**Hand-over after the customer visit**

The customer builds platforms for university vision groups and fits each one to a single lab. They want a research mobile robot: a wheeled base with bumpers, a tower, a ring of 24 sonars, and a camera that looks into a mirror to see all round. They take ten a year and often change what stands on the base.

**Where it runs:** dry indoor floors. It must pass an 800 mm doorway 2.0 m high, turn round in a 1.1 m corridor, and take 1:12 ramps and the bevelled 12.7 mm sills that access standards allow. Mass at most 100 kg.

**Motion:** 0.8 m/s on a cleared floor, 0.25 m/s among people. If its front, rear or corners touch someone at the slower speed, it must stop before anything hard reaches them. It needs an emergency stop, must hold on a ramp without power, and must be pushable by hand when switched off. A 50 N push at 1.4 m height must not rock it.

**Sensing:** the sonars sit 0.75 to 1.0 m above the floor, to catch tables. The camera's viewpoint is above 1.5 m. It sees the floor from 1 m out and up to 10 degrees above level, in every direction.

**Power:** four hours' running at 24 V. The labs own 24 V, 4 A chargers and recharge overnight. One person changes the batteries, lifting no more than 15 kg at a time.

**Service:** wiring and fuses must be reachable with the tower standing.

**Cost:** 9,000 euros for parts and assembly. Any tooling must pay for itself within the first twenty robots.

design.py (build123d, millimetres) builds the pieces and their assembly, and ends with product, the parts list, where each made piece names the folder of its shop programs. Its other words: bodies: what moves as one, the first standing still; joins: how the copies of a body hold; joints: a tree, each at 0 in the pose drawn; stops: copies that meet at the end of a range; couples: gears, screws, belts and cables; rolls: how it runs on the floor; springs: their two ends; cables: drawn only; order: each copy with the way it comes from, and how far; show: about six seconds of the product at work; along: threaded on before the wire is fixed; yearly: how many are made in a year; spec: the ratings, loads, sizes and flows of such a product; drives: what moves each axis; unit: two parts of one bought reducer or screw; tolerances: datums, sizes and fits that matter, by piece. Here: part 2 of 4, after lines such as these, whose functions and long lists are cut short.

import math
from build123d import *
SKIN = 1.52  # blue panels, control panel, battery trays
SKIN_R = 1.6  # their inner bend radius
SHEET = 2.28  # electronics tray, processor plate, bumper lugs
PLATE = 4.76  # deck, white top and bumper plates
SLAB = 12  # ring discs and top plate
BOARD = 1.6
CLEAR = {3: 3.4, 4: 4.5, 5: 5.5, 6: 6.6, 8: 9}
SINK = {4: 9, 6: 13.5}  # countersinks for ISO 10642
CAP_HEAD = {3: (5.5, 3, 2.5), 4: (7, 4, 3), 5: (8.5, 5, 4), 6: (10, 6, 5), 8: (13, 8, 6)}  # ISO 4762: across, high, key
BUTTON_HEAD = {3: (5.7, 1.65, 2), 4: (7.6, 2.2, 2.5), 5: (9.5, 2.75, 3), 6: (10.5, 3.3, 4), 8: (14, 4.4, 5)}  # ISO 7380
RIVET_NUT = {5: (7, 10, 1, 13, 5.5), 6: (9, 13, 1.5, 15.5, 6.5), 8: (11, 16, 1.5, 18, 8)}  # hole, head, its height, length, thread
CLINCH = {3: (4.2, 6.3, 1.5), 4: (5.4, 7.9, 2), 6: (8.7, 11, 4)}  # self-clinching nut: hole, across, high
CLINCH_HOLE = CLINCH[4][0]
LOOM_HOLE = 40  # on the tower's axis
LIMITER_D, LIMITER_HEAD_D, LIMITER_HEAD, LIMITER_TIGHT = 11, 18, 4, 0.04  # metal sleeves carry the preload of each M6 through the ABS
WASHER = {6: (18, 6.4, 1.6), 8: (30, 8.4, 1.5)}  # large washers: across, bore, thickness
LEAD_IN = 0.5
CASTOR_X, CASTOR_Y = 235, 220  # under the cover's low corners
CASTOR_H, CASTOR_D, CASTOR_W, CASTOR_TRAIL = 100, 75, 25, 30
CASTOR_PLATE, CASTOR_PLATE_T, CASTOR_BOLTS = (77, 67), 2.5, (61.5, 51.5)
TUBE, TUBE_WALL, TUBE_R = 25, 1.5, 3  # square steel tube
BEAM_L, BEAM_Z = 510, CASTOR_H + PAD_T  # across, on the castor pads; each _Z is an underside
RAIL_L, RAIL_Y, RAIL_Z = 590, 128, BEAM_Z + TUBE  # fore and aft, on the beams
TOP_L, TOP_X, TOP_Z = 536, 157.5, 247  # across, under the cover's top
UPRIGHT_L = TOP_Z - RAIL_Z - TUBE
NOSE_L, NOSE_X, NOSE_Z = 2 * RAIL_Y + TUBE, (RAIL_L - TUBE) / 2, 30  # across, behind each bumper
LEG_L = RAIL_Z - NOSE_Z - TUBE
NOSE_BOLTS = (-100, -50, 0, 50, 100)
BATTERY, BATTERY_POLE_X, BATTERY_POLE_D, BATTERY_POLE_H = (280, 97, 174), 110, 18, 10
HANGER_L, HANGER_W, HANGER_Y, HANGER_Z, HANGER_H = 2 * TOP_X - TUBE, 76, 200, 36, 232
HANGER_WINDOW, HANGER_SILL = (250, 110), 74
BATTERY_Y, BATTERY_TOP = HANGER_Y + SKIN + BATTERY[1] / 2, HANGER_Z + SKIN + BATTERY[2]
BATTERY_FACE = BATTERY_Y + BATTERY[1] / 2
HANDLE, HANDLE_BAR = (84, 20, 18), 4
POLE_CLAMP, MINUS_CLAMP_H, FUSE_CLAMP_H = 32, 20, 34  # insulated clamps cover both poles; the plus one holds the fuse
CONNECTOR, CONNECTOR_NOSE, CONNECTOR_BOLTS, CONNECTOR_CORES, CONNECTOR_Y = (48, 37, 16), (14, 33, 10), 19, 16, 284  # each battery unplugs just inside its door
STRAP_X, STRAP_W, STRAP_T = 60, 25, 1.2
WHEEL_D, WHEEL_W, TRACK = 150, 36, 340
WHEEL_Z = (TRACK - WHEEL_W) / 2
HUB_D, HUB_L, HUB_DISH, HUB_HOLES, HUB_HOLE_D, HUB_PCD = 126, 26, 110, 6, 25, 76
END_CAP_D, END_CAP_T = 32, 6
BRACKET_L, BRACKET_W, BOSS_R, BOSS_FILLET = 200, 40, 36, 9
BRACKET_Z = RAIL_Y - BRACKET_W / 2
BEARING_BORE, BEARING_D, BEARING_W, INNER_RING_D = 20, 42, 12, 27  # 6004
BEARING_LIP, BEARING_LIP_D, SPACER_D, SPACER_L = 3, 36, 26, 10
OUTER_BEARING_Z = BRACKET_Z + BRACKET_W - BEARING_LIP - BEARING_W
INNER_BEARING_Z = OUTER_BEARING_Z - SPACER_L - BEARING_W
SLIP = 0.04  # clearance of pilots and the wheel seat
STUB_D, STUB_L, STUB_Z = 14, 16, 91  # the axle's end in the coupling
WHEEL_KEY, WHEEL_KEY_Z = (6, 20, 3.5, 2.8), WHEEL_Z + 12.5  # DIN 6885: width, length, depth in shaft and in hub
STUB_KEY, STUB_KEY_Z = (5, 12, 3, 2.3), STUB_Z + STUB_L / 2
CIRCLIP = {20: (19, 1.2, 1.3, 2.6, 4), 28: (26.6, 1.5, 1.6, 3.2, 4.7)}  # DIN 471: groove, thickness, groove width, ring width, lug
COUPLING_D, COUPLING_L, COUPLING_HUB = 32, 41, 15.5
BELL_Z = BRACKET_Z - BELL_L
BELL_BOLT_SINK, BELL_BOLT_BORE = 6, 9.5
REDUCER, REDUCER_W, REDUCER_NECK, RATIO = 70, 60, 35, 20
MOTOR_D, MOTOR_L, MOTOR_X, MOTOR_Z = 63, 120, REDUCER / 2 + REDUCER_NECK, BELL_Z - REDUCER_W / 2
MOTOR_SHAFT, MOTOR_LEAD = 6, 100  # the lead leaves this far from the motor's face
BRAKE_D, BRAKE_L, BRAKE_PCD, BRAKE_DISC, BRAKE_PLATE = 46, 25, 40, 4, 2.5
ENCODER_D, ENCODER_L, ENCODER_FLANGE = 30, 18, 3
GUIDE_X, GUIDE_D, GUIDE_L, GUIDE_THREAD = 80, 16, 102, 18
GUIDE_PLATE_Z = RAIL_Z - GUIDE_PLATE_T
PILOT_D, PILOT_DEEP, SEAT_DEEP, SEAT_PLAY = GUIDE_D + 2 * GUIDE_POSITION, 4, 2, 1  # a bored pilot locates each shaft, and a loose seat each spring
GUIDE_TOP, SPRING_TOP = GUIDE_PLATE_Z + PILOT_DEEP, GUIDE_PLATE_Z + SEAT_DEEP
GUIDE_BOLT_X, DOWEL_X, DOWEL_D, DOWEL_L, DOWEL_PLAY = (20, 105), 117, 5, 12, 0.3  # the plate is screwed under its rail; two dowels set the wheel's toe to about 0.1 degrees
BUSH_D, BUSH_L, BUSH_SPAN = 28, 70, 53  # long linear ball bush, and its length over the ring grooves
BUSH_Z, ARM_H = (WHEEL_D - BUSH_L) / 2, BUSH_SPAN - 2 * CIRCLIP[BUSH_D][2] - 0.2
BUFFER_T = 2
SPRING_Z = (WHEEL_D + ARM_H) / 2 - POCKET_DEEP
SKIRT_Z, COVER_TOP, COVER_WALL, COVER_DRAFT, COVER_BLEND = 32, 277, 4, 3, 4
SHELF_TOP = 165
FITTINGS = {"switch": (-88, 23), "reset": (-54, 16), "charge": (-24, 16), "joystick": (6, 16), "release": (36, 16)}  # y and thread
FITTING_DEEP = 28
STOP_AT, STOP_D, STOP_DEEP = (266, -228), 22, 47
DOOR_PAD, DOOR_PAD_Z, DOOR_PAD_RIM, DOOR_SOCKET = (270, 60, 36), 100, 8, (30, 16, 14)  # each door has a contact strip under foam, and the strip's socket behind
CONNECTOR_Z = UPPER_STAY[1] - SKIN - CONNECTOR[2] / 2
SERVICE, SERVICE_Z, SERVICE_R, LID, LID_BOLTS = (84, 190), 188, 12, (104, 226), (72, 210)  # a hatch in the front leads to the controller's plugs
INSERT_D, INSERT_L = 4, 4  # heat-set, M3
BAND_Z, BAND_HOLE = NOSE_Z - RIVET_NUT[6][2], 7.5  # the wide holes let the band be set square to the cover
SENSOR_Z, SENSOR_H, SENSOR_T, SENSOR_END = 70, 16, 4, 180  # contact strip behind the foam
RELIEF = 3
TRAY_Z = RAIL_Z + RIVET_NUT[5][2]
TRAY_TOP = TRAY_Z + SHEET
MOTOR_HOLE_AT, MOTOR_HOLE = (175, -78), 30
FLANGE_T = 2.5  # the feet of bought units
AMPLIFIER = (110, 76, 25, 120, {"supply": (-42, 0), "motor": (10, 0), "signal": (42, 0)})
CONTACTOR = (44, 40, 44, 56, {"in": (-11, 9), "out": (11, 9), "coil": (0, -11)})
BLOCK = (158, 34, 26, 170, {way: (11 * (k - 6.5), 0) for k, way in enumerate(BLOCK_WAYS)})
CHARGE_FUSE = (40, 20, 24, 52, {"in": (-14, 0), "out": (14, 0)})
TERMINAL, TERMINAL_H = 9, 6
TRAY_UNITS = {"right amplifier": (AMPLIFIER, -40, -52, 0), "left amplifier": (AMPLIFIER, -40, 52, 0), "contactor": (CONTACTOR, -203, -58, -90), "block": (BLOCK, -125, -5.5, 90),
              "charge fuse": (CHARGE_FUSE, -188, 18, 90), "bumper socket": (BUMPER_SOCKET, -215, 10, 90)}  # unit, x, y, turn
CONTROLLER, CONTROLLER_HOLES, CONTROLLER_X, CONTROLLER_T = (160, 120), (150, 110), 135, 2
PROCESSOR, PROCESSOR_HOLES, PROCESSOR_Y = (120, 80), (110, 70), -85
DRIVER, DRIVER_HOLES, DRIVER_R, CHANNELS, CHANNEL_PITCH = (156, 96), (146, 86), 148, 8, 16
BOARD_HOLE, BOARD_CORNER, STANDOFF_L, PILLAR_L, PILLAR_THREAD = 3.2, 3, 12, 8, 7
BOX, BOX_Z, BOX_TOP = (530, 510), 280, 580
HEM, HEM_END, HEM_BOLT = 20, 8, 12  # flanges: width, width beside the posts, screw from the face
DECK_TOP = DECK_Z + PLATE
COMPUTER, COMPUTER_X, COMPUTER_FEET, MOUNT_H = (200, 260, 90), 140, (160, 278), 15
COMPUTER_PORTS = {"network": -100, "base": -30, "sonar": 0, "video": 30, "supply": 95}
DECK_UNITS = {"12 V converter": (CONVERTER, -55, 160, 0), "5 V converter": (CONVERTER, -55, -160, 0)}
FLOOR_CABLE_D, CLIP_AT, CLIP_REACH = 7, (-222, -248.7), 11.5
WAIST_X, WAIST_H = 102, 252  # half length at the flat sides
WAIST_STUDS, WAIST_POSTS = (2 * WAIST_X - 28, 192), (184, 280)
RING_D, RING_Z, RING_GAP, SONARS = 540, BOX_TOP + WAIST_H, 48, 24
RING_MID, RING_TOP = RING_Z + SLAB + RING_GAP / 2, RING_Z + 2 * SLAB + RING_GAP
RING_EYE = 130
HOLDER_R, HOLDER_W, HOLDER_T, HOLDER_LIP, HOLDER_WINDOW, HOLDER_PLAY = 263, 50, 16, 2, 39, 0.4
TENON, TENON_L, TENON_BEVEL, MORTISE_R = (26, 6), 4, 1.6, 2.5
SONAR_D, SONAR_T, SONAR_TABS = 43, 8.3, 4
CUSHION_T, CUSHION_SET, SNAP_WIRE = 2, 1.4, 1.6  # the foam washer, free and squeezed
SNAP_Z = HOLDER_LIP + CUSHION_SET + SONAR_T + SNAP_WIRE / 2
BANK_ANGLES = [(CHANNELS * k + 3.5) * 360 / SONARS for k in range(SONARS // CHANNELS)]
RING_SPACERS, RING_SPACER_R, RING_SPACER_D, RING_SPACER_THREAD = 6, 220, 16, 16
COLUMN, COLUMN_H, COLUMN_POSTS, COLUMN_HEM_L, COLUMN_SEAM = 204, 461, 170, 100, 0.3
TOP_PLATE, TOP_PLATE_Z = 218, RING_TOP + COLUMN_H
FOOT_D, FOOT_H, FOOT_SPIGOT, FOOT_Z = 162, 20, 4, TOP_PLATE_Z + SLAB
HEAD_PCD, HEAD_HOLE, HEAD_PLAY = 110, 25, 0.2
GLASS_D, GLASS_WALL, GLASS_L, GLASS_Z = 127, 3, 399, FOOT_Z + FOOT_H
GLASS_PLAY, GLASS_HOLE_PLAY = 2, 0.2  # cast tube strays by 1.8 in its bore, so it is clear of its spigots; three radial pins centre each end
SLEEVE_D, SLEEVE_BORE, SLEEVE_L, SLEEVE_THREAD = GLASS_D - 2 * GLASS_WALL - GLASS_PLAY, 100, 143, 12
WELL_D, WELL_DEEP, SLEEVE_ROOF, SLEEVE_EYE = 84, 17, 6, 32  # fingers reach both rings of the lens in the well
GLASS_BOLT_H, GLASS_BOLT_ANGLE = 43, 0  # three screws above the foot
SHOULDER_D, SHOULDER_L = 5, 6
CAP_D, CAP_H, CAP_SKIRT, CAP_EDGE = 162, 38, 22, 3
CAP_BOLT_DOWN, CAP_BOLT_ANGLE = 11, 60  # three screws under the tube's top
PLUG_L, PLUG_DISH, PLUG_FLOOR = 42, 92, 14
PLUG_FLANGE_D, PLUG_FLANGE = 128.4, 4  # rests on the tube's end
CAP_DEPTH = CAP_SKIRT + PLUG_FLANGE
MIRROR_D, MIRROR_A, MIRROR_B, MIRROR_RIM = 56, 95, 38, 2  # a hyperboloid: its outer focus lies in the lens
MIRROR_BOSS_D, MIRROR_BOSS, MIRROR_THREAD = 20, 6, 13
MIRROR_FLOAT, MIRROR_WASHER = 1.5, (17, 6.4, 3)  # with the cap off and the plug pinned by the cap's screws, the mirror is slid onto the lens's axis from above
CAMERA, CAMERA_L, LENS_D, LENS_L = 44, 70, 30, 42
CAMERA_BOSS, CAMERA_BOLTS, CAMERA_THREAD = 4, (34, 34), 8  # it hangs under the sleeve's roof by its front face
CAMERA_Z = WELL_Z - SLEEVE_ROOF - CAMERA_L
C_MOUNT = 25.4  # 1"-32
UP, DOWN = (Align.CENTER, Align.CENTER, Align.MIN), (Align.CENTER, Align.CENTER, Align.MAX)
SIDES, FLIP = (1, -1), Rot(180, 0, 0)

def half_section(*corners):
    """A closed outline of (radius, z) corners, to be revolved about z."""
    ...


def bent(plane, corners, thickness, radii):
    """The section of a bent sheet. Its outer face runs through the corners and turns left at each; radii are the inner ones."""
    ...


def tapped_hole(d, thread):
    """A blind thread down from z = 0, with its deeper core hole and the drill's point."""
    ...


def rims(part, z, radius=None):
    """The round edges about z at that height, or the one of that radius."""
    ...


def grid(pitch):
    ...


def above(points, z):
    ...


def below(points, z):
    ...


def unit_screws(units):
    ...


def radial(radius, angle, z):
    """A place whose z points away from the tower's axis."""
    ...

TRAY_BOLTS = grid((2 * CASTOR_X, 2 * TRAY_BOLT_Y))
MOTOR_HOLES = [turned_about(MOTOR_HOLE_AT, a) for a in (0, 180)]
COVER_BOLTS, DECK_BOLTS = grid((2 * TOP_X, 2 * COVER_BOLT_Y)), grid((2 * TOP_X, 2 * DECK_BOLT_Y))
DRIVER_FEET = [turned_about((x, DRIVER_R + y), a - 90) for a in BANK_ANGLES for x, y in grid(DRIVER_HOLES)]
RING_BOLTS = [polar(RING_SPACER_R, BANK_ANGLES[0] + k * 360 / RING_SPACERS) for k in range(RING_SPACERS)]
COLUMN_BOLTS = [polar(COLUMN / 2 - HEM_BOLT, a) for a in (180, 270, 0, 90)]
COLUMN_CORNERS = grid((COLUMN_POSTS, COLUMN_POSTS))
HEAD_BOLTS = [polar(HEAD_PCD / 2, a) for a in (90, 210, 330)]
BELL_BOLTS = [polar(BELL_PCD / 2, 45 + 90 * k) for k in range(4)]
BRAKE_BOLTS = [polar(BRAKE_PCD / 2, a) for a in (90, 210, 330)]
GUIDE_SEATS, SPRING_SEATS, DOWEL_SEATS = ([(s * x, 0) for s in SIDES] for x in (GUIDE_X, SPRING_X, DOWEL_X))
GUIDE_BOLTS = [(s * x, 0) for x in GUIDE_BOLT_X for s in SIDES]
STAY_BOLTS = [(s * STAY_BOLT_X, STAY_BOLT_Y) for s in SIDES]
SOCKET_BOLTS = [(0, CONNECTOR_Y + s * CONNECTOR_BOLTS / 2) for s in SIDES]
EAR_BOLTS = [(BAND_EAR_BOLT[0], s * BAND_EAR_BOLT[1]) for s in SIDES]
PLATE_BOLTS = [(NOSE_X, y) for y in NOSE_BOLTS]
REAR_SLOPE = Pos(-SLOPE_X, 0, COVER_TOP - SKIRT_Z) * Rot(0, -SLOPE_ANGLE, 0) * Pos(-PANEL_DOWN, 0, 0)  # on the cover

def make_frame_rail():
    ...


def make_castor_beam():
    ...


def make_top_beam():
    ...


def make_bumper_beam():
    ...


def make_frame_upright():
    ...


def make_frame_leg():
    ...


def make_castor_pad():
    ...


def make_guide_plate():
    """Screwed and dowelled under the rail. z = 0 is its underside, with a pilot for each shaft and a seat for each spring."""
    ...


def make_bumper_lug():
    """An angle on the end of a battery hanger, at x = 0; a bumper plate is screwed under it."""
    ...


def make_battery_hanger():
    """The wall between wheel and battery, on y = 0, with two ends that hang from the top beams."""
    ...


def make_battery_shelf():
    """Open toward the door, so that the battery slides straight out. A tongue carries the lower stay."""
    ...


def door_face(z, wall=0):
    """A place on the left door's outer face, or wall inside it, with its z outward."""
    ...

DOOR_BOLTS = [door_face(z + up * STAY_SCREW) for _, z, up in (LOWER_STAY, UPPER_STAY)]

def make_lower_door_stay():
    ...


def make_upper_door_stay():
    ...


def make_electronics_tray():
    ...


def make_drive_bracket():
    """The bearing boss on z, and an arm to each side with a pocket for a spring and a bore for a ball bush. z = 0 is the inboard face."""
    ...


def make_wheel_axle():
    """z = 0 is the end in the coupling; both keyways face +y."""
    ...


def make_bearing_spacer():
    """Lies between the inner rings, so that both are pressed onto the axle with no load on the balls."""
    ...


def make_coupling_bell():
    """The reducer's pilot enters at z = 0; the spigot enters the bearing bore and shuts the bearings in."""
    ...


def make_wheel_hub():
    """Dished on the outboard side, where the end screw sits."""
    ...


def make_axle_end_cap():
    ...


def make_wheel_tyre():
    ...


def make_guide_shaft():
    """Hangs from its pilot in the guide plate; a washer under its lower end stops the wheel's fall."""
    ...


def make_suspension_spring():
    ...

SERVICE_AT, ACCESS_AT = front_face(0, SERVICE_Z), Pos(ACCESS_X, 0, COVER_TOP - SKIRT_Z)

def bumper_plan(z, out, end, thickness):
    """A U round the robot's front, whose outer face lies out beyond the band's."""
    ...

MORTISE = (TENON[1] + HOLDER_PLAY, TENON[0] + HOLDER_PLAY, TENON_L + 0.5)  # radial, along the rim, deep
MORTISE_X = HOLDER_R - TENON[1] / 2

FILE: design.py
def ring_disc(eye, posts, spacers, pillars=(), shells=()):
    """The face toward the transducers lies on top, with a mortise for each holder."""
    with BuildPart() as disc:
        Cylinder(RING_D / 2, SLAB, align=UP)
        Cylinder(eye / 2, SLAB, align=UP, mode=Mode.SUBTRACT)
        with BuildSketch(Plane.XY.offset(SLAB)):
            with PolarLocations(MORTISE_X, SONARS):
                RectangleRounded(*MORTISE[:2], MORTISE_R)
        extrude(amount=-MORTISE[2], mode=Mode.SUBTRACT)
        with Locations(*above(posts, SLAB), *below(spacers, 0)):
            CounterBoreHole(LIMITER_D / 2, LIMITER_HEAD_D / 2, LIMITER_HEAD)
        if shells:
            with Locations(*above(shells, SLAB)):
                CounterSinkHole(CLEAR[4] / 2, SINK[4] / 2, counter_sink_angle=90)
        if pillars:
            with Locations(*above(pillars, SLAB)):
                add(tapped_hole(3, PILLAR_THREAD), mode=Mode.SUBTRACT)
    return disc.part


def make_lower_ring_disc():
    return ring_disc(RING_EYE, grid(WAIST_POSTS), RING_BOLTS, pillars=DRIVER_FEET)


def make_upper_ring_disc():
    """Drawn as it is routed, upside down."""
    return ring_disc(LOOM_HOLE, COLUMN_CORNERS, [(x, -y) for x, y in RING_BOLTS], shells=COLUMN_BOLTS)


def make_ring_spacer():
    with BuildPart() as spacer:
        Cylinder(RING_SPACER_D / 2, RING_GAP, align=UP)
        chamfer(spacer.edges().filter_by(GeomType.CIRCLE), LEAD_IN)
        with Locations(Rot(180, 0, 0), Pos(0, 0, RING_GAP)):
            add(tapped_hole(6, RING_SPACER_THREAD), mode=Mode.SUBTRACT)
    return spacer.part


def make_transducer_holder():
    """The front lies on z = 0, and y is upright. The transducer goes in from behind, against the lip."""
    bore, groove = (SONAR_D + HOLDER_PLAY) / 2, 0.72 * SNAP_WIRE
    with BuildPart() as holder:
        Box(HOLDER_W, RING_GAP - HOLDER_PLAY / 2, HOLDER_T, align=UP)
        with BuildSketch(Plane.XZ) as tenon:
            Rectangle(*TENON, align=(Align.CENTER, Align.MIN))
            chamfer(tenon.vertices(), TENON_BEVEL)
        extrude(amount=RING_GAP / 2 + TENON_L, both=True)
        chamfer(holder.faces().sort_by(Axis.Y)[0].edges() + holder.faces().sort_by(Axis.Y)[-1].edges(), LEAD_IN)
        revolve(half_section((0, 0), (HOLDER_WINDOW / 2, 0), (HOLDER_WINDOW / 2, HOLDER_LIP), (bore, HOLDER_LIP), (bore, SNAP_Z - groove), (bore + groove, SNAP_Z), (bore, SNAP_Z + groove),
                             (bore, HOLDER_T - LEAD_IN), (bore + LEAD_IN, HOLDER_T), (0, HOLDER_T)), Axis.Z, mode=Mode.SUBTRACT)
    return holder.part


def make_foam_washer():
    return sleeve(SONAR_D, HOLDER_WINDOW - 1, CUSHION_T)


def make_column_shell():
    """Two sides of the column, folded at the corner between them; each side has a flange at both ends."""
    half = COLUMN / 2
    with BuildPart() as shell:
        extrude(bent(Plane.XY, [(-half, half), (-half, -half), (half - SKIN - COLUMN_SEAM, -half)], SKIN, [SKIN_R]), amount=COLUMN_H, dir=(0, 0, 1))
        for side, bolt in zip((Plane.XZ, Plane.YZ), COLUMN_BOLTS):
            with Locations(*[side.location * Pos(-half, z, 0) for z in (0, COLUMN_H)]):
                Box(4 * SKIN, 2 * (SKIN + SKIN_R + 1), COLUMN_HEM_L + 2 * RELIEF, mode=Mode.SUBTRACT)
            extrude(bent(side, [(HEM - half, COLUMN_H), (-half, COLUMN_H), (-half, 0), (HEM - half, 0)], SKIN, [SKIN_R] * 2), amount=COLUMN_HEM_L / 2, both=True)
            with Locations(bolt):
                Hole(CLINCH_HOLE / 2)
    return shell.part


def make_column_top_plate():
    with BuildPart() as plate:
        with BuildSketch():
            RectangleRounded(TOP_PLATE, TOP_PLATE, 3)
            for places, d in (([(0, 0)], HEAD_HOLE), (HEAD_BOLTS, CLEAR[4])):
                with Locations(*places):
                    Circle(d / 2, mode=Mode.SUBTRACT)
        extrude(amount=SLAB)
        with Locations(*above(COLUMN_CORNERS, SLAB)):
            CounterBoreHole(LIMITER_D / 2, LIMITER_HEAD_D / 2, LIMITER_HEAD)
        with Locations(*above(COLUMN_BOLTS, SLAB)):
            CounterSinkHole(CLEAR[4] / 2, SINK[4] / 2, counter_sink_angle=90)
    return plate.part


# ======== Camera head
def make_head_foot():
    spigot, top = (SLEEVE_BORE - HEAD_PLAY) / 2, FOOT_H + FOOT_SPIGOT
    with BuildPart() as foot:
        revolve(half_section((HEAD_HOLE / 2, 0), (FOOT_D / 2, 0), (FOOT_D / 2, FOOT_H), (spigot, FOOT_H), (spigot, top), (HEAD_HOLE / 2, top)), Axis.Z)
        chamfer(rims(foot, FOOT_H, FOOT_D / 2) + rims(foot, top, spigot), 2 * LEAD_IN)
        with Locations(*HEAD_BOLTS):
            Hole(CLEAR[4] / 2)
    return foot.part


def cross_holes(angle, radius, z):
    return [radial(radius, angle + 120 * k, z) for k in range(3)]


def make_camera_sleeve():
    """The camera's boss enters the eye in its roof, which is bored in line with the outside."""
    bore, floor = SLEEVE_BORE / 2, SLEEVE_L - WELL_DEEP
    roof = floor - SLEEVE_ROOF
    with BuildPart() as shroud:
        revolve(half_section((bore, 0), (SLEEVE_D / 2, 0), (SLEEVE_D / 2, SLEEVE_L), (WELL_D / 2, SLEEVE_L), (WELL_D / 2, floor), (SLEEVE_EYE / 2, floor), (SLEEVE_EYE / 2, roof), (bore, roof)), Axis.Z)
        chamfer(rims(shroud, SLEEVE_L) + rims(shroud, 0, bore) + rims(shroud, roof, SLEEVE_EYE / 2), LEAD_IN)
        with Locations(*above(grid(CAMERA_BOLTS), floor)):
            Hole(CLEAR[3] / 2)
        with Locations(*below(HEAD_BOLTS, 0)):
            add(tapped_hole(4, SLEEVE_THREAD), mode=Mode.SUBTRACT)
        with Locations(*cross_holes(GLASS_BOLT_ANGLE, SLEEVE_D / 2, GLASS_BOLT_H)):
            Cylinder(4 / 2, SLEEVE_D / 2, mode=Mode.SUBTRACT)  # M4
    return shroud.part


GLASS_HOLES = {SHOULDER_D + GLASS_HOLE_PLAY: cross_holes(GLASS_BOLT_ANGLE, GLASS_D / 2, GLASS_BOLT_H), 4 + GLASS_HOLE_PLAY: cross_holes(CAP_BOLT_ANGLE, GLASS_D / 2, GLASS_L - CAP_BOLT_DOWN)}


def make_clear_tube():
    with BuildPart() as tube:
        add(sleeve(GLASS_D, GLASS_D - 2 * GLASS_WALL, GLASS_L))
        for d, places in GLASS_HOLES.items():
            with Locations(*places):
                Cylinder(d / 2, 4 * GLASS_WALL, mode=Mode.SUBTRACT)
    return tube.part


def make_mirror_plug():
    """Rests on the tube's end by its flange, and lifts out for a hand to reach the lens."""
    seat, top = MIRROR_BOSS + LEAD_IN, PLUG_L + PLUG_FLANGE
    pocket, eye = MIRROR_BOSS_D / 2 + MIRROR_FLOAT, 6 / 2 + MIRROR_FLOAT
    with BuildPart() as plug:
        revolve(half_section((pocket, 0), (SLEEVE_D / 2, 0), (SLEEVE_D / 2, PLUG_L), (PLUG_FLANGE_D / 2, PLUG_L), (PLUG_FLANGE_D / 2, top), (PLUG_DISH / 2, top), (PLUG_DISH / 2, PLUG_FLOOR),
                             (eye, PLUG_FLOOR), (eye, seat), (pocket, seat)), Axis.Z)
        chamfer(rims(plug, 0) + rims(plug, top), LEAD_IN)
        with Locations(*cross_holes(CAP_BOLT_ANGLE, SLEEVE_D / 2, PLUG_L - CAP_BOLT_DOWN)):
            Cylinder(4 / 2, SLEEVE_D / 2, mode=Mode.SUBTRACT)  # M4
    return plug.part


def make_head_cap():
    bore = (PLUG_FLANGE_D + HEAD_PLAY) / 2
    with BuildPart() as cap:
        revolve(half_section((bore, 0), (CAP_D / 2, 0), (CAP_D / 2, CAP_H), (0, CAP_H), (0, CAP_DEPTH), (bore, CAP_DEPTH)), Axis.Z)
        fillet(rims(cap, CAP_H), CAP_EDGE)
        chamfer(rims(cap, 0), 2 * LEAD_IN)
        with Locations(*cross_holes(CAP_BOLT_ANGLE, CAP_D / 2, CAP_SKIRT - CAP_BOLT_DOWN)):
            CounterSinkHole(CLEAR[4] / 2, SINK[4] / 2, CAP_D / 4, counter_sink_angle=90)
    return cap.part


def mirror_sag(r):
    return MIRROR_A * (math.hypot(1, r / MIRROR_B) - 1)


def make_mirror():
    """Its back lies on z = 0 and the dome hangs below."""
    r, boss = MIRROR_D / 2, MIRROR_BOSS_D / 2
    apex = -MIRROR_RIM - mirror_sag(r)
    with BuildPart() as dome:
        with BuildSketch(Plane.XZ):
            with BuildLine():
                Spline(*[(r * k / 14, apex + mirror_sag(r * k / 14)) for k in range(15)])
                Polyline((r, -MIRROR_RIM), (r, 0), (boss, 0), (boss, MIRROR_BOSS), (0, MIRROR_BOSS), (0, apex))
            make_face()
        revolve(axis=Axis.Z)
        chamfer(rims(dome, MIRROR_BOSS), LEAD_IN)
        with Locations((0, 0, MIRROR_BOSS)):
            add(tapped_hole(6, MIRROR_THREAD), mode=Mode.SUBTRACT)
    return dome.part


# ======== Circuit boards
def bare_board(size, holes, thickness=BOARD):
    with BuildPart() as board:
        with BuildSketch():
            RectangleRounded(*size, BOARD_CORNER)
            with Locations(*grid(holes)):
                Circle(BOARD_HOLE / 2, mode=Mode.SUBTRACT)
        extrude(amount=thickness)
    return board.part


def make_base_controller_board():
    return bare_board(CONTROLLER, CONTROLLER_HOLES, CONTROLLER_T)


def make_sonar_processor_board():
    return bare_board(PROCESSOR, PROCESSOR_HOLES)


def make_sonar_driver_board():
    return bare_board(DRIVER, DRIVER_HOLES)


# ======== Standard parts
def sleeve(outer, inner, length):
    with BuildPart() as ring:
        Cylinder(outer / 2, length, align=UP)
        Cylinder(inner / 2, length, align=UP, mode=Mode.SUBTRACT)
    return ring.part


def socket_screw(outline, d, length, top, key):
    """A head of that outline on a shank down to -length, with a hexagon socket."""
    tip = 0.12 * min(d, 5)
    with BuildPart() as screw:
        revolve(half_section((0, top), *outline, (d / 2, tip - length), (d / 2 - tip, -length), (0, -length)), Axis.Z)
        with BuildSketch(Plane.XY.offset(top)):
            RegularPolygon(key / 2, 6, major_radius=False)
        extrude(amount=-0.45 * d, mode=Mode.SUBTRACT)
    return screw.part


def make_cap_screw(d, length):
    head, high, key = CAP_HEAD[d]
    return socket_screw([(0.45 * head, high), (head / 2, 0.9 * high), (head / 2, 0), (d / 2, 0)], d, length, high, key)


def make_button_screw(d, length):
    head, high, key = BUTTON_HEAD[d]
    return socket_screw([(0.24 * head, high), (0.45 * head, 0.4 * high), (head / 2, 0.15 * high), (head / 2, 0), (d / 2, 0)], d, length, high, key)


def make_countersunk_screw(d, length):
    return socket_screw([(1.12 * d, 0), (d / 2, -0.62 * d)], d, length, 0, BUTTON_HEAD[d][2])


def make_nut(d, flats, high):
    with BuildPart() as nut:
        with BuildSketch():
            RegularPolygon(flats / 2, 6, major_radius=False)
            Circle(d / 2, mode=Mode.SUBTRACT)
        extrude(amount=high)
    return nut.part


def make_shoulder_screw():
    """The shoulder stands on z = 0, over 8 of M4."""
    head = SHOULDER_L + 4
    with BuildPart() as screw:
        revolve(half_section((0, head), (4.1, head), (4.5, head - 0.4), (4.5, SHOULDER_L), (SHOULDER_D / 2, SHOULDER_L), (SHOULDER_D / 2, 0), (1.5, 0), (1.5, -2), (2, -2), (2, -7.6), (1.6, -8),
                             (0, -8)), Axis.Z)
        with BuildSketch(Plane.XY.offset(head)):
            RegularPolygon(2.5 / 2, 6, major_radius=False)
        extrude(amount=-2, mode=Mode.SUBTRACT)
    return screw.part


def make_rivet_nut(d):
    hole, head, high, length, thread = RIVET_NUT[d]
    body, neck, end = hole / 2 - 0.05, d / 2 + 0.4, high - length
    with BuildPart() as nut:
        revolve(half_section((neck, high), (head / 2, high), (head / 2, 0), (body, 0), (body, end), (d / 2, end), (d / 2, end + thread), (neck, end + thread)), Axis.Z)
    return nut.part


def make_clinch_nut(d=4):
    hole, across, high = CLINCH[d]
    with BuildPart() as nut:
        revolve(half_section((d / 2, high), (across / 2, high), (across / 2, 0), (hole / 2, 0), (hole / 2, -0.9), (d / 2, -0.9)), Axis.Z)
    return nut.part


def make_heat_set_insert():
    with BuildPart() as insert:
        Cylinder(INSERT_D / 2, INSERT_L, align=DOWN)
        Hole(3 / 2)
    return insert.part


def make_clinch_stud():
    with BuildPart() as stud:
        Cylinder(2, 10, align=UP)
        chamfer(rims(stud, 10), 0.45)
    return stud.part


def make_hexagon_pillar():
    with BuildPart() as pillar:
        with BuildSketch():
            RegularPolygon(5.5 / 2, 6, major_radius=False, rotation=30)
        extrude(amount=PILLAR_L)
        revolve(half_section((0, 0), (1.2, 0), (1.2, -0.75), (1.5, -0.75), (1.5, -5.7), (1.2, -6), (0, -6)), Axis.Z)
        with Locations((0, 0, PILLAR_L)):
            Cylinder(1.5, 6, align=DOWN, mode=Mode.SUBTRACT)
    return pillar.part


def make_parallel_key(key):
    with BuildPart() as bar:
        with BuildSketch():
            SlotOverall(key[1], key[0])
        extrude(amount=key[0])
        chamfer(bar.faces().sort_by(Axis.Z)[0].edges() + bar.faces().sort_by(Axis.Z)[-1].edges(), 0.3)
    return bar.part


def make_dowel_pin():
    with BuildPart() as pin:
        Cylinder(DOWEL_D / 2, DOWEL_L, align=UP)
        chamfer(pin.edges().filter_by(GeomType.CIRCLE), LEAD_IN)
    return pin.part


def make_circlip(d):
    groove, thick, _, wide, lug = CIRCLIP[d]
    with BuildPart() as clip:
        with BuildSketch():
            with Locations((0, 0.2 * wide)):
                Circle(groove / 2 + 0.8 * wide)
            Rectangle(3 * lug, groove / 2 + lug, align=(Align.CENTER, Align.MAX))
            Circle(groove / 2 + lug, mode=Mode.INTERSECT)
            Circle(groove / 2, mode=Mode.SUBTRACT)
            Rectangle(0.9 * lug, d, align=(Align.CENTER, Align.MAX), mode=Mode.SUBTRACT)
        extrude(amount=thick)
    return clip.part


def make_ball_bush():
    groove, _, groove_w, *_ = CIRCLIP[BUSH_D]
    with BuildPart() as bush:
        add(sleeve(BUSH_D, GUIDE_D + SLIP, BUSH_L))
        chamfer(rims(bush, 0, BUSH_D / 2) + rims(bush, BUSH_L, BUSH_D / 2), LEAD_IN)
        with Locations((0, 0, (BUSH_L - BUSH_SPAN) / 2), (0, 0, (BUSH_L + BUSH_SPAN) / 2 - groove_w)):
            add(sleeve(BUSH_D, groove, groove_w), mode=Mode.SUBTRACT)
        with Locations((0, 0, 0), (0, 0, BUSH_L)):
            Cylinder(BUSH_D / 2 - 2.4, 1.6, mode=Mode.SUBTRACT)  # the seals lie below the sleeve's faces
    return bush.part


def make_bearing_outer_ring():
    with BuildPart() as ring:
        add(sleeve(BEARING_D, INNER_RING_D + 0.1, BEARING_W))
        chamfer(rims(ring, 0, BEARING_D / 2) + rims(ring, BEARING_W, BEARING_D / 2), 0.3)
        with Locations((0, 0, 0), (0, 0, BEARING_W)):
            Cylinder(BEARING_LIP_D / 2, 0.6, mode=Mode.SUBTRACT)  # the seals lie below the ring's faces
    return ring.part


def make_grommet(hole, panel):
    bore, lip = 0.4 * hole, hole / 2 + 2
    with BuildPart() as grommet:
        revolve(half_section((bore, 2.2), (lip, 2.2), (lip, 0), (hole / 2, 0), (hole / 2, -panel), (lip, -panel), (lip, -panel - 2.2), (bore, -panel - 2.2)), Axis.Z)
        fillet(rims(grommet, 2.2) + rims(grommet, -panel - 2.2), 0.9)
    return grommet.part


def make_snap_ring():
    with BuildPart() as ring:
        with BuildSketch(Plane.XZ):
            with Locations(((SONAR_D + HOLDER_PLAY) / 2, 0)):
                Circle(SNAP_WIRE / 2)
        revolve(axis=Axis.Z, revolution_arc=340)
    return ring.part


def make_cable_clip():
    """Nylon P-clip: the cable runs along x, and the screw stands at +y."""
    band, r = 1.2, FLOOR_CABLE_D / 2
    with BuildPart() as clip:
        with BuildSketch(Plane.YZ):
            with Locations((0, r + band)):
                Circle(r + band)
            Rectangle(CLIP_REACH + 5, 2 * band, align=Align.MIN)
            with Locations((0, r + band)):
                Circle(r, mode=Mode.SUBTRACT)
        extrude(amount=5, both=True)
        with Locations((0, CLIP_REACH)):
            Hole(2.2)
    return clip.part


# ======== Bought units
def make_castor_plate():
    with BuildPart() as plate:
        with BuildSketch():
            RectangleRounded(*CASTOR_PLATE, 6)
            with Locations(*grid(CASTOR_BOLTS)):
                Circle(4.1, mode=Mode.SUBTRACT)
        extrude(amount=-CASTOR_PLATE_T)
        revolve(half_section((0, -2.5), (18, -2.5), (23, -6.55), (5, -6.55), (5, -14.2), (7.4, -14.2), (4.8, -16.6), (0, -16.6)), Axis.Z)  # upper ball race and king pin
        Cylinder(6.4, CASTOR_PLATE_T, mode=Mode.SUBTRACT)
    return plate.part


CASTOR_AXLE = Pos(-CASTOR_TRAIL, 0, CASTOR_D / 2 - CASTOR_H) * Rot(90, 0, 0)


def make_castor_fork():
    crown, gap, sheet = -11.5, 32, 2.5
    with BuildPart() as fork:
        extrude(bent(Plane.YZ, [(gap / 2 + sheet, -CASTOR_H), (gap / 2 + sheet, crown), (-gap / 2 - sheet, crown), (-gap / 2 - sheet, -CASTOR_H)], sheet, [3.75] * 2), amount=CASTOR_D, both=True)
        with BuildSketch(Plane.XZ) as cheek:
            Polygon((25, crown), (-25, crown), (-44, -70), (-26, -76), (25, crown - 9), align=None)
            fillet(cheek.vertices().sort_by(Axis.Y)[:2], 8)
        extrude(amount=gap, both=True, mode=Mode.INTERSECT)
        with Locations((0, 0, crown)):
            Cone(25, 23, 4.5, align=UP)  # lower ball race
            Cylinder(5.1, 20, mode=Mode.SUBTRACT)
        with Locations(CASTOR_AXLE):
            Cylinder(4, gap + 2 * sheet + 12)
        for side in SIDES:
            with BuildSketch(Plane(CASTOR_AXLE).offset(side * (gap / 2 + sheet))):
                RegularPolygon(6.4, 6, major_radius=False)  # bolt head and nut
            extrude(amount=side * 5.2)
    return fork.part


def make_castor_wheel():
    r, w = CASTOR_D / 2, CASTOR_W / 2
    with BuildPart() as blank:
        side = [(4.1, 15.8), (9.2, 15.8), (9.2, 5), (24.75, 5), (24.75, w - 0.75), (28.5, w - 0.75), (28.5, w), (r, w)]
        revolve(half_section(*side, *[(x, -z) for x, z in side[::-1]]), Axis.Z)
        fillet(rims(blank, w, r) + rims(blank, -w, r), 4)
    with BuildPart() as wheel:
        with Locations(CASTOR_AXLE):
            add(blank.part)
    return wheel.part


def make_reducer_case():
    """The output face lies on z = 0; the planetary stage points along x, toward the motor."""
    neck = Pos(0, 0, -REDUCER_W / 2) * Rot(0, 90, 0)
    with BuildPart() as case:
        with BuildSketch():
            RectangleRounded(REDUCER, REDUCER, 8)
        extrude(amount=-REDUCER_W)
        Cylinder((BEARING_D - SLIP) / 2, 2, align=UP)
        chamfer(rims(case, 2), LEAD_IN)
        with Locations(neck):
            Cylinder(REDUCER_W / 2 - 1, MOTOR_X, align=UP)
            Cylinder(4.2, MOTOR_X, align=UP, mode=Mode.SUBTRACT)
        revolve(half_section((0, 2), (7.1, 2), (7.1, -14), (24, -14), (24, -25), (7.1, -25), (7.1, -54), (0, -54)), Axis.Z, mode=Mode.SUBTRACT)
        with Locations(*BELL_BOLTS):
            Cylinder(5 / 2, 12, align=DOWN, mode=Mode.SUBTRACT)  # M5
    return case.part


def make_reducer_output():
    end = STUB_Z + STUB_L - COUPLING_L + COUPLING_HUB - LEAD_IN - BELL_Z
    with BuildPart() as shaft:
        revolve(half_section((0, end), (6.5, end), (7, end - 0.5), (7, -14.1), (23, -14.1), (23, -20), (18, -24.9), (7, -24.9), (7, -53.9), (0, -53.9)), Axis.Z)  # with the crown wheel's blank
        with Locations(Pos(0, STUB_D / 2 - STUB_KEY[2], end - 8) * Plane.ZX.location):
            add(make_parallel_key(STUB_KEY))
    return shaft.part


def make_motor_stator():
    r = MOTOR_D / 2
    with BuildPart() as stator:
        revolve(half_section((4.1, 0), (r, 0), (r, 12), (r - 1, 12), (r - 1, 88), (r, 88), (r, MOTOR_L), (3.1, MOTOR_L), (3.1, 108), (21, 108), (21, 10), (4.1, 10)), Axis.Z)
        with Locations(Pos(0, 1 - r, MOTOR_LEAD) * Rot(90, 0, 0)):
            Cylinder(6, 6, align=UP)  # cable gland
        with Locations(*[(x, y, MOTOR_L) for x, y in BRAKE_BOLTS]):
            Cylinder(3 / 2, 9, align=DOWN, mode=Mode.SUBTRACT)  # M3
    return stator.part


def make_motor_rotor():
    front, rear, r = 8.5 - MOTOR_X, MOTOR_L + BRAKE_L + 12, MOTOR_SHAFT / 2
    with BuildPart() as rotor:
        revolve(half_section((0, front), (4, front), (4, 10.1), (14, 10.1), (20.5, 18), (20.5, 82), (10, 90), (10, 107.9), (r, 107.9), (r, rear), (0, rear)), Axis.Z)
        with Locations((0, 0, MOTOR_L + 0.5)):
            Box(2, r + 0.8, 7, align=(Align.CENTER, Align.MIN, Align.MIN))  # the brake's key
    return rotor.part


def make_brake_body():
    low = BRAKE_DISC + BRAKE_PLATE + 0.1
    with BuildPart() as body:
        with Locations((0, 0, low)):
            add(sleeve(BRAKE_D, 11.5, BRAKE_L - low))
        with Locations(*BRAKE_BOLTS):
            Cylinder(2.5, low, align=UP)
            Hole(1.6)
    return body.part


def make_brake_plate():
    with BuildPart() as plate:
        with Locations((0, 0, BRAKE_DISC)):
            add(sleeve(BRAKE_D - 1, 11.5, BRAKE_PLATE))
        with Locations(*BRAKE_BOLTS):
            Hole(2.7)
    return plate.part


def make_brake_rotor():
    r = MOTOR_SHAFT / 2
    with BuildPart() as rotor:
        revolve(half_section((r, 0), (16.5, 0), (16.5, BRAKE_DISC), (5.25, BRAKE_DISC), (5.25, 8), (r, 8)), Axis.Z)
        Box(2, r + 1, 8, align=(Align.CENTER, Align.MIN, Align.MIN), mode=Mode.SUBTRACT)
    return rotor.part


def make_encoder_case():
    r = ENCODER_D / 2
    with BuildPart() as case:
        revolve(half_section((3.5, 0), (BRAKE_D / 2, 0), (BRAKE_D / 2, ENCODER_FLANGE), (r, ENCODER_FLANGE), (r, ENCODER_L), (0, ENCODER_L), (0, 14), (r - 2, 14), (r - 2, 3), (3.5, 3)), Axis.Z)
        with Locations(*BRAKE_BOLTS):
            Hole(1.7)
    return case.part


def make_encoder_disc():
    r = MOTOR_SHAFT / 2
    with BuildPart() as disc:
        revolve(half_section((r, 4), (6, 4), (6, 9), (12.5, 9), (12.5, 10), (6, 10), (6, 12), (r, 12)), Axis.Z)
    return disc.part


def make_jaw_coupling():
    with BuildPart() as coupling:
        Cylinder(COUPLING_D / 2, COUPLING_L, align=UP)
        with Locations((0, 0, COUPLING_L / 2)):
            with PolarLocations(COUPLING_D / 2, 8):
                Box(2, 3, COUPLING_L - 2 * COUPLING_HUB, mode=Mode.SUBTRACT)  # the spider's arms lie between the jaws
        with Locations((0, 0, 0), (0, 0, COUPLING_L - COUPLING_HUB)):
            Cylinder(STUB_D / 2, COUPLING_HUB, align=UP, mode=Mode.SUBTRACT)
            Box(STUB_KEY[0], STUB_D / 2 + STUB_KEY[3], COUPLING_HUB, align=(Align.CENTER, Align.MIN, Align.MIN), mode=Mode.SUBTRACT)
    return coupling.part


def make_battery():
    length, width, high = BATTERY
    with BuildPart() as battery:
        with BuildSketch():
            RectangleRounded(length, width, 4)
        extrude(amount=high)
        with Locations(*[(s * BATTERY_POLE_X, 0, high) for s in SIDES]):
            Cylinder(BATTERY_POLE_D / 2, BATTERY_POLE_H, align=UP)
        with Locations((0, 0, high)):
            Box(*HANDLE, align=UP)
            Box(HANDLE[0] - 2 * HANDLE_BAR, HANDLE[1], HANDLE[2] - HANDLE_BAR, align=UP, mode=Mode.SUBTRACT)
    return battery.part


def make_pole_clamp(high):
    """A clamp in its insulating cover, on the battery's top at z = 0."""
    with BuildPart() as clamp:
        with BuildSketch():
            RectangleRounded(POLE_CLAMP, POLE_CLAMP, 5)
        extrude(amount=high)
        fillet(clamp.faces().sort_by(Axis.Z)[-1].edges(), 2)
        Cylinder(BATTERY_POLE_D / 2, BATTERY_POLE_H + 1, align=UP, mode=Mode.SUBTRACT)
    return clamp.part


def make_battery_socket():
    """Two poles side by side; the plug enters from +x."""
    with BuildPart() as housing:
        Box(*CONNECTOR)
        with Locations((CONNECTOR[0] / 2, 0)):
            Box(*CONNECTOR_NOSE, align=(Align.MAX, Align.CENTER, Align.CENTER), mode=Mode.SUBTRACT)
        with Locations(*[(x, y - CONNECTOR_Y) for x, y in SOCKET_BOLTS]):
            Hole(3.7 / 2)
    return housing.part


def make_battery_plug():
    """It meets the socket's mouth at x = 0."""
    with BuildPart() as housing:
        Box(CONNECTOR[0] - CONNECTOR_NOSE[0], *CONNECTOR[1:], align=(Align.MIN, Align.CENTER, Align.CENTER))
        Box(*CONNECTOR_NOSE, align=(Align.MAX, Align.CENTER, Align.CENTER))
    return housing.part


def make_battery_strap():
    """A loop round battery, shelf and the hanger's sill, buckled behind the door. y = 0 is the hanger's inboard face, z = 0 the shelf's underside."""
    face, top = BATTERY_FACE - HANGER_Y, BATTERY_TOP - HANGER_Z
    with BuildPart() as strap:
        with BuildSketch(Plane.YZ):
            inside = Polygon((0, 0), (face, 0), (face, top), (SKIN, top), (0, HANGER_SILL), align=None)
            offset(amount=STRAP_T, kind=Kind.INTERSECTION)
            add(inside, mode=Mode.SUBTRACT)
        extrude(amount=STRAP_W / 2, both=True)
        with Locations((0, face + STRAP_T, top / 2)):
            Box(STRAP_W + 8, 9, 40, align=(Align.CENTER, Align.MIN, Align.CENTER))  # cam buckle
    return strap.part


def make_contact_strip():
    with BuildPart() as strip:
        extrude(bumper_plan(0, SENSOR_T, SENSOR_END, SENSOR_T), amount=SENSOR_H, dir=(0, 0, 1))
    return strip.part


def make_door_contact_strip():
    with BuildPart() as strip:
        Box(DOOR_PAD[0], SENSOR_H, SENSOR_T, align=UP)
    return strip.part


def make_door_socket():
    """On the door's inner face at z = 0, over the hole for the strip's cores."""
    with BuildPart() as housing:
        Box(*DOOR_SOCKET, align=DOWN)
    return housing.part


def cased_unit(unit, fins=0):
    """A case with a foot at each end and its terminals on top."""
    length, width, high, screws, terminals = unit
    with BuildPart() as case:
        with BuildSketch():
            RectangleRounded(screws + 10, width, 3)
            with Locations(*[(s * screws / 2, 0) for s in SIDES]):
                Circle(CLEAR[4] / 2, mode=Mode.SUBTRACT)
        extrude(amount=FLANGE_T)
        Box(length, width, high, align=UP)
        if fins:
            with Locations(*[(0, s * (width / 2 - 7), high) for s in SIDES]):
                with GridLocations(length / (fins + 1), 0, fins, 1):
                    Box(3, 10, 4, mode=Mode.SUBTRACT)  # vents
        with Locations(*[(x, y, high) for x, y in terminals.values()]):
            Box(TERMINAL, TERMINAL, TERMINAL_H, align=UP)
    return case.part

def make_computer():
    length, width, high = COMPUTER
    with BuildPart() as computer:
        with BuildSketch():
            RectangleRounded(length, COMPUTER_FEET[1] + 18, 4)
            with Locations(*grid(COMPUTER_FEET)):
                Circle(CLEAR[4] / 2, mode=Mode.SUBTRACT)
        extrude(amount=FLANGE_T)
        Box(length, width, high, align=UP)
        with Locations((0, 0, high)):
            with GridLocations(0, 16, 1, 15):
                Box(length, 10, 24, mode=Mode.SUBTRACT)  # cooling fins
        with Locations(*[(-length / 2, y, high / 2) for y in COMPUTER_PORTS.values()]):
            Box(2 * TERMINAL_H, 20, 12)
    return computer.part


def make_rubber_mount():
    with BuildPart() as mount:
        Cylinder(7.5, MOUNT_H, align=UP)
        Cylinder(2, 8, align=DOWN)
        with Locations((0, 0, MOUNT_H)):
            Cylinder(2, 6, align=DOWN, mode=Mode.SUBTRACT)
    return mount.part


def panel_fitting(d, contacts=0, rocker=False):
    """A round switch or socket: a bezel on the panel and a threaded barrel behind it. A socket's contacts are female, and lie 3 below the face of their insulator."""
    with BuildPart() as fitting:
        revolve(half_section((0, 3), (d / 2 + 1, 3), (d / 2 + 2, 2), (d / 2 + 2, 0), (d / 2, 0), (d / 2, -15), (d / 2 - 1, -15), (d / 2 - 1, -FITTING_DEEP), (0, -FITTING_DEEP)), Axis.Z)
        with Locations((0, 0, 3)):
            if contacts:
                Cylinder(d / 2 - 1.2, 8, align=DOWN, mode=Mode.SUBTRACT)  # for the plug's shell
                Cylinder(d / 2 - 2.4, 8, align=DOWN)
                with Locations((2.4 - d / 2, 0)):
                    Cylinder(1, 8, align=DOWN, mode=Mode.SUBTRACT)  # keyway
                with PolarLocations(d / 5, contacts, 90):
                    Cylinder(0.9, 11, align=DOWN, mode=Mode.SUBTRACT)
            elif rocker:
                Box(0.75 * d, 0.5 * d, 2.5, align=UP)
            else:
                Cylinder(d / 2 - 2, 1.5, align=UP)
    return fitting.part


def make_stop_button_body():
    with BuildPart() as body:
        revolve(half_section((0, 5), (9.2, 5), (9.2, 11), (14.75, 11), (14.75, 0), (STOP_D / 2, 0), (STOP_D / 2, -13), (0, -13)), Axis.Z)
        fillet(rims(body, 11, 14.75), 1.2)
    return body.part


def make_stop_button_head():
    with BuildPart() as head:
        revolve(half_section((0, 10.2), (9, 10.2), (9, 20), (15, 20), (15, 39), (0, 39)), Axis.Z)
        fillet(rims(head, 39), 9.5)
        fillet(rims(head, 20, 15), 1.5)
    return head.part


def make_stop_button_nut():
    with BuildPart() as nut:
        with BuildSketch(Plane.XY.offset(-2)):
            Circle(14.5)
            with PolarLocations(14.5, 12):
                Circle(1.45, mode=Mode.SUBTRACT)
            Circle(STOP_D / 2, mode=Mode.SUBTRACT)
        extrude(amount=-6)
    return nut.part


def make_stop_button_contacts():
    with BuildPart() as contacts:
        with Locations((0, 0, -13)):
            Box(29.5, 29.5, 6, align=DOWN)
        with Locations(*[(5 * s, 0, -19) for s in SIDES]):
            Box(9.7, 38, STOP_DEEP - 19, align=DOWN)
    return contacts.part


def make_sonar_transducer():
    """A foil behind a ribbed grille, in a shallow can; its face lies on z = 0."""
    r = SONAR_D / 2
    grille = [p for k in range(5) for p in ((4 * k, 0.6), (4 * k + 2, 0.6), (4 * k + 2, 1.2), (4 * k + 4, 1.2))][:-1]
    with BuildPart() as can:
        revolve(half_section(*grille, (r - 2.5, 1.2), (r - 2.5, 0), (r, 0), (r, SONAR_T), (0, SONAR_T)), Axis.Z)
        with Locations((0, 0, SONAR_T)):
            Box(10, 4, SONAR_TABS, align=UP)
    return can.part


def make_camera():
    with BuildPart() as camera:
        with BuildSketch():
            RectangleRounded(CAMERA, CAMERA, 3)
        extrude(amount=CAMERA_L)
        Cylinder(7, 8, align=DOWN)  # socket for video and supply
        Cylinder((SLEEVE_EYE - HEAD_PLAY) / 2, CAMERA_L + CAMERA_BOSS, align=UP)
        with Locations((0, 0, CAMERA_L + CAMERA_BOSS)):
            Cylinder(C_MOUNT / 2, 6, align=DOWN, mode=Mode.SUBTRACT)
        with Locations(*above(grid(CAMERA_BOLTS), CAMERA_L)):
            Cylinder(3 / 2, CAMERA_THREAD, align=DOWN, mode=Mode.SUBTRACT)  # M3
    return camera.part


def make_lens():
    r = LENS_D / 2
    with BuildPart() as lens:
        revolve(half_section((0, -4), (C_MOUNT / 2, -4), (C_MOUNT / 2, 0), (r, 0), (r, 16), (r - 1.5, 16), (r - 1.5, 28), (r, 28), (r, LENS_L), (r - 2, LENS_L), (r - 4, LENS_L - 4), (0, LENS_L - 3)), Axis.Z)
    return lens.part


# ======== Places
ENDS = [Rot(0, 0, 0), Rot(0, 0, 180)]  # the base is the same turned half round: front and right come first
ACROSS, UPRIGHT = Rot(0, 0, 90), Rot(0, -90, 0)
DRIVES = [end * Pos(0, 0, WHEEL_D / 2) * Rot(90, 0, 0) for end in ENDS]
MOTORS = [drive * Pos(MOTOR_X, 0, MOTOR_Z) * Rot(0, 90, -90) for drive in DRIVES]
BRAKES = [motor * Pos(0, 0, MOTOR_L) for motor in MOTORS]
SLIDES = [end * Pos(0, -RAIL_Y, 0) for end in ENDS]
GUIDES, SPRINGS, DOWELS, RAIL_SCREWS = ([slide * Pos(seat) for slide in SLIDES for seat in seats] for seats in (GUIDE_SEATS, SPRING_SEATS, DOWEL_SEATS, GUIDE_BOLTS))
CASTORS = [Pos(x, y, CASTOR_H) for x, y in grid((2 * CASTOR_X, 2 * CASTOR_Y))]
BAYS = ENDS[::-1]  # the battery bays are drawn on the left
DOOR_SCREWS = [bay * bolt for bolt in DOOR_BOLTS for bay in BAYS]
DOOR_PADS = [bay * door_face(DOOR_PAD_Z) for bay in BAYS]
STAY_SCREWS, SOCKET_SCREWS = ([bay * Pos(bolt) for bay in BAYS for bolt in bolts] for bolts in (STAY_BOLTS, SOCKET_BOLTS))
CONNECTORS = [bay * Pos(0, CONNECTOR_Y, CONNECTOR_Z) for bay in BAYS]
BUMPER_BOLTS, EAR_SCREWS = ([end * bolt for end in ENDS for bolt in below(bolts, BAND_Z - PLATE)] for bolts in (PLATE_BOLTS, EAR_BOLTS))
LID_AT = Pos(0, 0, SKIRT_Z) * SERVICE_AT
LID_SCREWS = [LID_AT * Pos(bolt) for bolt in grid(LID_BOLTS)]
CONTROLS = Pos(0, 0, SKIRT_Z) * REAR_SLOPE
FITTING_AT = {name: CONTROLS * Pos(0, y, SKIN) for name, (y, _) in FITTINGS.items()}
STOP = Pos(*STOP_AT, SHELF_TOP)
UNIT_AT = {name: Pos(x, y, z) * Rot(0, 0, turn) for units, z in ((TRAY_UNITS, TRAY_TOP), (DECK_UNITS, DECK_TOP)) for name, (_, x, y, turn) in units.items()}
CONTROLLER_AT = Pos(CONTROLLER_X, 0, TRAY_Z + STANDOFF_L)
HATCH_AT = Pos(0, PROCESSOR_Y, BOX_TOP - PLATE - SHEET)
PROCESSOR_AT = HATCH_AT * Pos(0, 0, STANDOFF_L)
DRIVERS_AT = [Rot(0, 0, a - 90) * Pos(0, DRIVER_R, RING_Z + SLAB + PILLAR_L) for a in BANK_ANGLES]
BOARDS = [(CONTROLLER_AT, CONTROLLER_HOLES, CONTROLLER_T), (PROCESSOR_AT, PROCESSOR_HOLES, BOARD), *((at, DRIVER_HOLES, BOARD) for at in DRIVERS_AT)]
COMPUTER_AT = Pos(COMPUTER_X, 0, DECK_TOP + MOUNT_H)
SIDE_PANELS = [end * Pos(0, -BOX[1] / 2, BOX_Z) for end in ENDS]
END_PANELS = [end * ACROSS * Pos(0, -BOX[0] / 2, BOX_Z) for end in ENDS]
WAIST_SIDES = [end * Pos(0, -BOX[1] / 2, BOX_TOP) for end in ENDS]
STOPS = [STOP, *[side * Pos(0, 0, WAIST_H / 2) * Rot(90, 0, 0) for side in WAIST_SIDES]]  # on the cover, and on the middle box's right and left
STOP_NUTS = [stop * Pos(0, 0, 2 - wall) for stop, wall in zip(STOPS, (COVER_WALL, SKIN, SKIN))]
STUDS = [side * Pos(x, 0, WAIST_H / 2 + z) * Rot(-90, 0, 0) for side in WAIST_SIDES for x, z in grid(WAIST_STUDS)]
HOLDERS = [Rot(0, 0, k * 360 / SONARS) * Plane((HOLDER_R, 0, RING_MID), (0, -1, 0), (-1, 0, 0)).location for k in range(SONARS)]
RING_SCREWS = below(RING_BOLTS, RING_Z) + above(RING_BOLTS, RING_TOP)
TIER_SCREWS = above(grid(WAIST_POSTS), RING_Z + SLAB) + below(COLUMN_CORNERS, RING_TOP - SLAB) + above(COLUMN_CORNERS, FOOT_Z)
LENS_Z = CAMERA_Z + CAMERA_L + CAMERA_BOSS
GLASS_BOLTS = cross_holes(GLASS_BOLT_ANGLE, SLEEVE_D / 2, GLASS_Z + GLASS_BOLT_H)
CAP_BOLTS = cross_holes(CAP_BOLT_ANGLE, CAP_D / 2, GLASS_Z + GLASS_L - CAP_BOLT_DOWN)


def each(places, piece, shift=Pos(0, 0, 0)):
    return [place * shift * piece for place in places]


if __name__ == "__main__":
    assembly = Compound(children=[
        *each(ENDS, make_frame_rail(), Pos(0, -RAIL_Y, RAIL_Z + TUBE / 2)),  # Frame rail
        *each(ENDS, make_castor_beam(), Pos(CASTOR_X, 0, BEAM_Z + TUBE / 2) * ACROSS),  # Castor beam
        *each(ENDS, make_top_beam(), Pos(TOP_X, 0, TOP_Z + TUBE / 2) * ACROSS),  # Top beam
        *each(ENDS, make_bumper_beam(), Pos(NOSE_X, 0, NOSE_Z + TUBE / 2) * ACROSS),  # Bumper beam
        *each(above(grid((2 * TOP_X, 2 * RAIL_Y)), TOP_Z - UPRIGHT_L / 2), make_frame_upright(), UPRIGHT),  # Frame upright
        *each(above(grid((2 * NOSE_X, 2 * RAIL_Y)), RAIL_Z - LEG_L / 2), make_frame_leg(), UPRIGHT),  # Frame leg
        *each(CASTORS, make_castor_pad(), ACROSS),  # Castor pad
        *each(SLIDES, make_guide_plate(), Pos(0, 0, GUIDE_PLATE_Z)),  # Guide plate
        *each(DOWELS, make_dowel_pin(), Pos(0, 0, GUIDE_PLATE_Z)),  # Guide plate dowel
        *each(RAIL_SCREWS, make_button_screw(8, 12), Pos(0, 0, RAIL_Z + TUBE_WALL)),  # Rail screw, thread lock
        *each(BAYS, make_battery_hanger(), Pos(0, HANGER_Y, HANGER_Z)),  # Battery hanger
        *each(BAYS, make_battery_shelf(), Pos(0, 0, HANGER_Z)),  # Battery shelf
        *each(BAYS, make_lower_door_stay()),  # Lower door stay
        *each(BAYS, make_upper_door_stay()),  # Upper door stay
        *each(DOOR_SCREWS, make_clinch_nut(), Pos(0, 0, -COVER_WALL - SKIN) * FLIP),  # Door clinch nut
        *each(STAY_SCREWS, make_clinch_nut(), Pos(0, 0, HANGER_Z) * FLIP),  # Shelf clinch nut
        *each(STAY_SCREWS, make_button_screw(4, 8), Pos(0, 0, HANGER_Z + 2 * SKIN)),  # Stay screw
        *each([end * Pos(HANGER_L / 2, y, BAND_Z) for end in ENDS for _, y in EAR_BOLTS], make_bumper_lug()),  # Bumper lug
        *each(EAR_SCREWS, make_clinch_nut(6), FLIP * Pos(0, 0, PLATE + SHEET)),  # Lug clinch nut
        *each(above(TRAY_BOLTS, RAIL_Z) + above(COVER_BOLTS, TOP_Z + TUBE), make_rivet_nut(5)),  # Rivet nut M5
        *each([end * Pos(NOSE_X, y, NOSE_Z) * FLIP for end in ENDS for y in NOSE_BOLTS], make_rivet_nut(6)),  # Rivet nut M6
        *each(above(DECK_BOLTS, TOP_Z + TUBE), make_rivet_nut(8)),  # Rivet nut M8
        *each(CASTORS, make_castor_plate(), ACROSS),  # Castor plate
        *each(CASTORS, make_castor_fork()),  # Castor fork
        *each(CASTORS, make_castor_wheel()),  # Castor wheel
        *each([castor * ACROSS * bolt for castor in CASTORS for bolt in below(grid(CASTOR_BOLTS), -CASTOR_PLATE_T)], make_button_screw(8, 12)),  # Castor screw, thread lock
        *each(DRIVES, make_drive_bracket(), Pos(0, 0, BRACKET_Z)),  # Drive bracket
        *each(GUIDES, make_ball_bush(), Pos(0, 0, BUSH_Z)),  # Ball bush
        *each([guide * Pos(0, 0, WHEEL_D / 2) * face for guide in GUIDES for face in (Pos(0, 0, 0), FLIP)], make_circlip(BUSH_D), Pos(0, 0, ARM_H / 2 + 0.1)),  # Bush circlip
        *each([drive * Pos(0, 0, z) for drive in DRIVES for z in (OUTER_BEARING_Z, INNER_BEARING_Z)], make_bearing_outer_ring()),  # Bearing outer ring
        *each([drive * Pos(0, 0, z) for drive in DRIVES for z in (OUTER_BEARING_Z, INNER_BEARING_Z)], sleeve(INNER_RING_D, BEARING_BORE, BEARING_W)),  # Bearing inner ring
        *each(DRIVES, make_bearing_spacer(), Pos(0, 0, INNER_BEARING_Z + BEARING_W)),  # Bearing spacer
        *each(DRIVES, make_wheel_axle(), Pos(0, 0, STUB_Z)),  # Wheel axle
        *each(DRIVES, make_circlip(BEARING_BORE), Pos(0, 0, INNER_BEARING_Z - 1.25)),  # Axle circlip
        *each(DRIVES, make_parallel_key(WHEEL_KEY), Pos(0, BEARING_BORE / 2 - WHEEL_KEY[2], WHEEL_KEY_Z) * Plane.ZX.location),  # Wheel key
        *each(DRIVES, make_parallel_key(STUB_KEY), Pos(0, STUB_D / 2 - STUB_KEY[2], STUB_KEY_Z) * Plane.ZX.location),  # Coupling key
        *each(DRIVES, make_jaw_coupling(), Pos(0, 0, STUB_Z + COUPLING_HUB - COUPLING_L)),  # Jaw coupling
        *each(DRIVES, make_coupling_bell(), Pos(0, 0, BELL_Z)),  # Coupling bell
        *each(DRIVES, make_reducer_case(), Pos(0, 0, BELL_Z)),  # Reducer case
        *each(DRIVES, make_reducer_output(), Pos(0, 0, BELL_Z)),  # Reducer output
        *each([drive * bolt for drive in DRIVES for bolt in above(BELL_BOLTS, BRACKET_Z + BRACKET_W - BELL_BOLT_SINK)], make_cap_screw(5, 90)),  # Reducer screw
        *each(MOTORS, make_motor_stator()),  # Motor stator
        *each(MOTORS, make_motor_rotor()),  # Motor rotor
        *each(BRAKES, make_brake_body()),  # Brake body
        *each(BRAKES, make_brake_plate()),  # Brake plate
        *each(BRAKES, make_brake_rotor()),  # Brake rotor
        *each(BRAKES, make_encoder_case(), Pos(0, 0, BRAKE_L)),  # Encoder case
        *each(BRAKES, make_encoder_disc(), Pos(0, 0, BRAKE_L)),  # Encoder disc
        *each([brake * bolt for brake in BRAKES for bolt in above(BRAKE_BOLTS, BRAKE_L + ENCODER_FLANGE)], make_cap_screw(3, 35)),  # Brake screw
        *each(DRIVES, make_wheel_hub(), Pos(0, 0, WHEEL_Z)),  # Wheel hub
        *each(DRIVES, make_wheel_tyre(), Pos(0, 0, WHEEL_Z)),  # Wheel tyre
        *each(DRIVES, make_axle_end_cap(), Pos(0, 0, WHEEL_Z + HUB_L)),  # Axle end cap
        *each(DRIVES, make_cap_screw(8, 20), Pos(0, 0, WHEEL_Z + HUB_L + END_CAP_T)),  # Wheel screw, thread lock
        *each(GUIDES, make_guide_shaft(), Pos(0, 0, GUIDE_TOP - GUIDE_L)),  # Guide shaft
        *each(GUIDES, sleeve(BUSH_D, GUIDE_D + SEAT_PLAY, BUFFER_T), Pos(0, 0, GUIDE_PLATE_Z - BUFFER_T)),  # Rubber buffer
        *each(GUIDES, make_cap_screw(8, 20), Pos(0, 0, RAIL_Z)),  # Guide screw, thread lock
        *each(SPRINGS, make_suspension_spring(), Pos(0, 0, SPRING_Z)),  # Suspension spring
        *each(GUIDES, sleeve(*WASHER[8]), Pos(0, 0, GUIDE_TOP - GUIDE_L) * FLIP),  # Stop washer
        *each(GUIDES, make_button_screw(8, 16), Pos(0, 0, GUIDE_TOP - GUIDE_L - WASHER[8][2]) * FLIP),  # Stop screw, thread lock
        Pos(0, 0, TRAY_Z) * make_electronics_tray(),  # Electronics tray-1
        *each(above(TRAY_BOLTS, TRAY_TOP) + above(COVER_BOLTS, COVER_TOP), make_button_screw(5, 20)),  # Frame screw
        *each(above(MOTOR_HOLES, TRAY_TOP), make_grommet(MOTOR_HOLE, SHEET)),  # Tray grommet
        *each(below(unit_screws(TRAY_UNITS), TRAY_Z), make_clinch_nut()),  # Tray nut
        *each([UNIT_AT["right amplifier"], UNIT_AT["left amplifier"]], cased_unit(AMPLIFIER, fins=9)),  # Servo amplifier
        UNIT_AT["contactor"] * cased_unit(CONTACTOR),  # Motor contactor-1
        UNIT_AT["block"] * cased_unit(BLOCK),  # Distribution block-1
        UNIT_AT["charge fuse"] * cased_unit(CHARGE_FUSE),  # Charge fuse-1
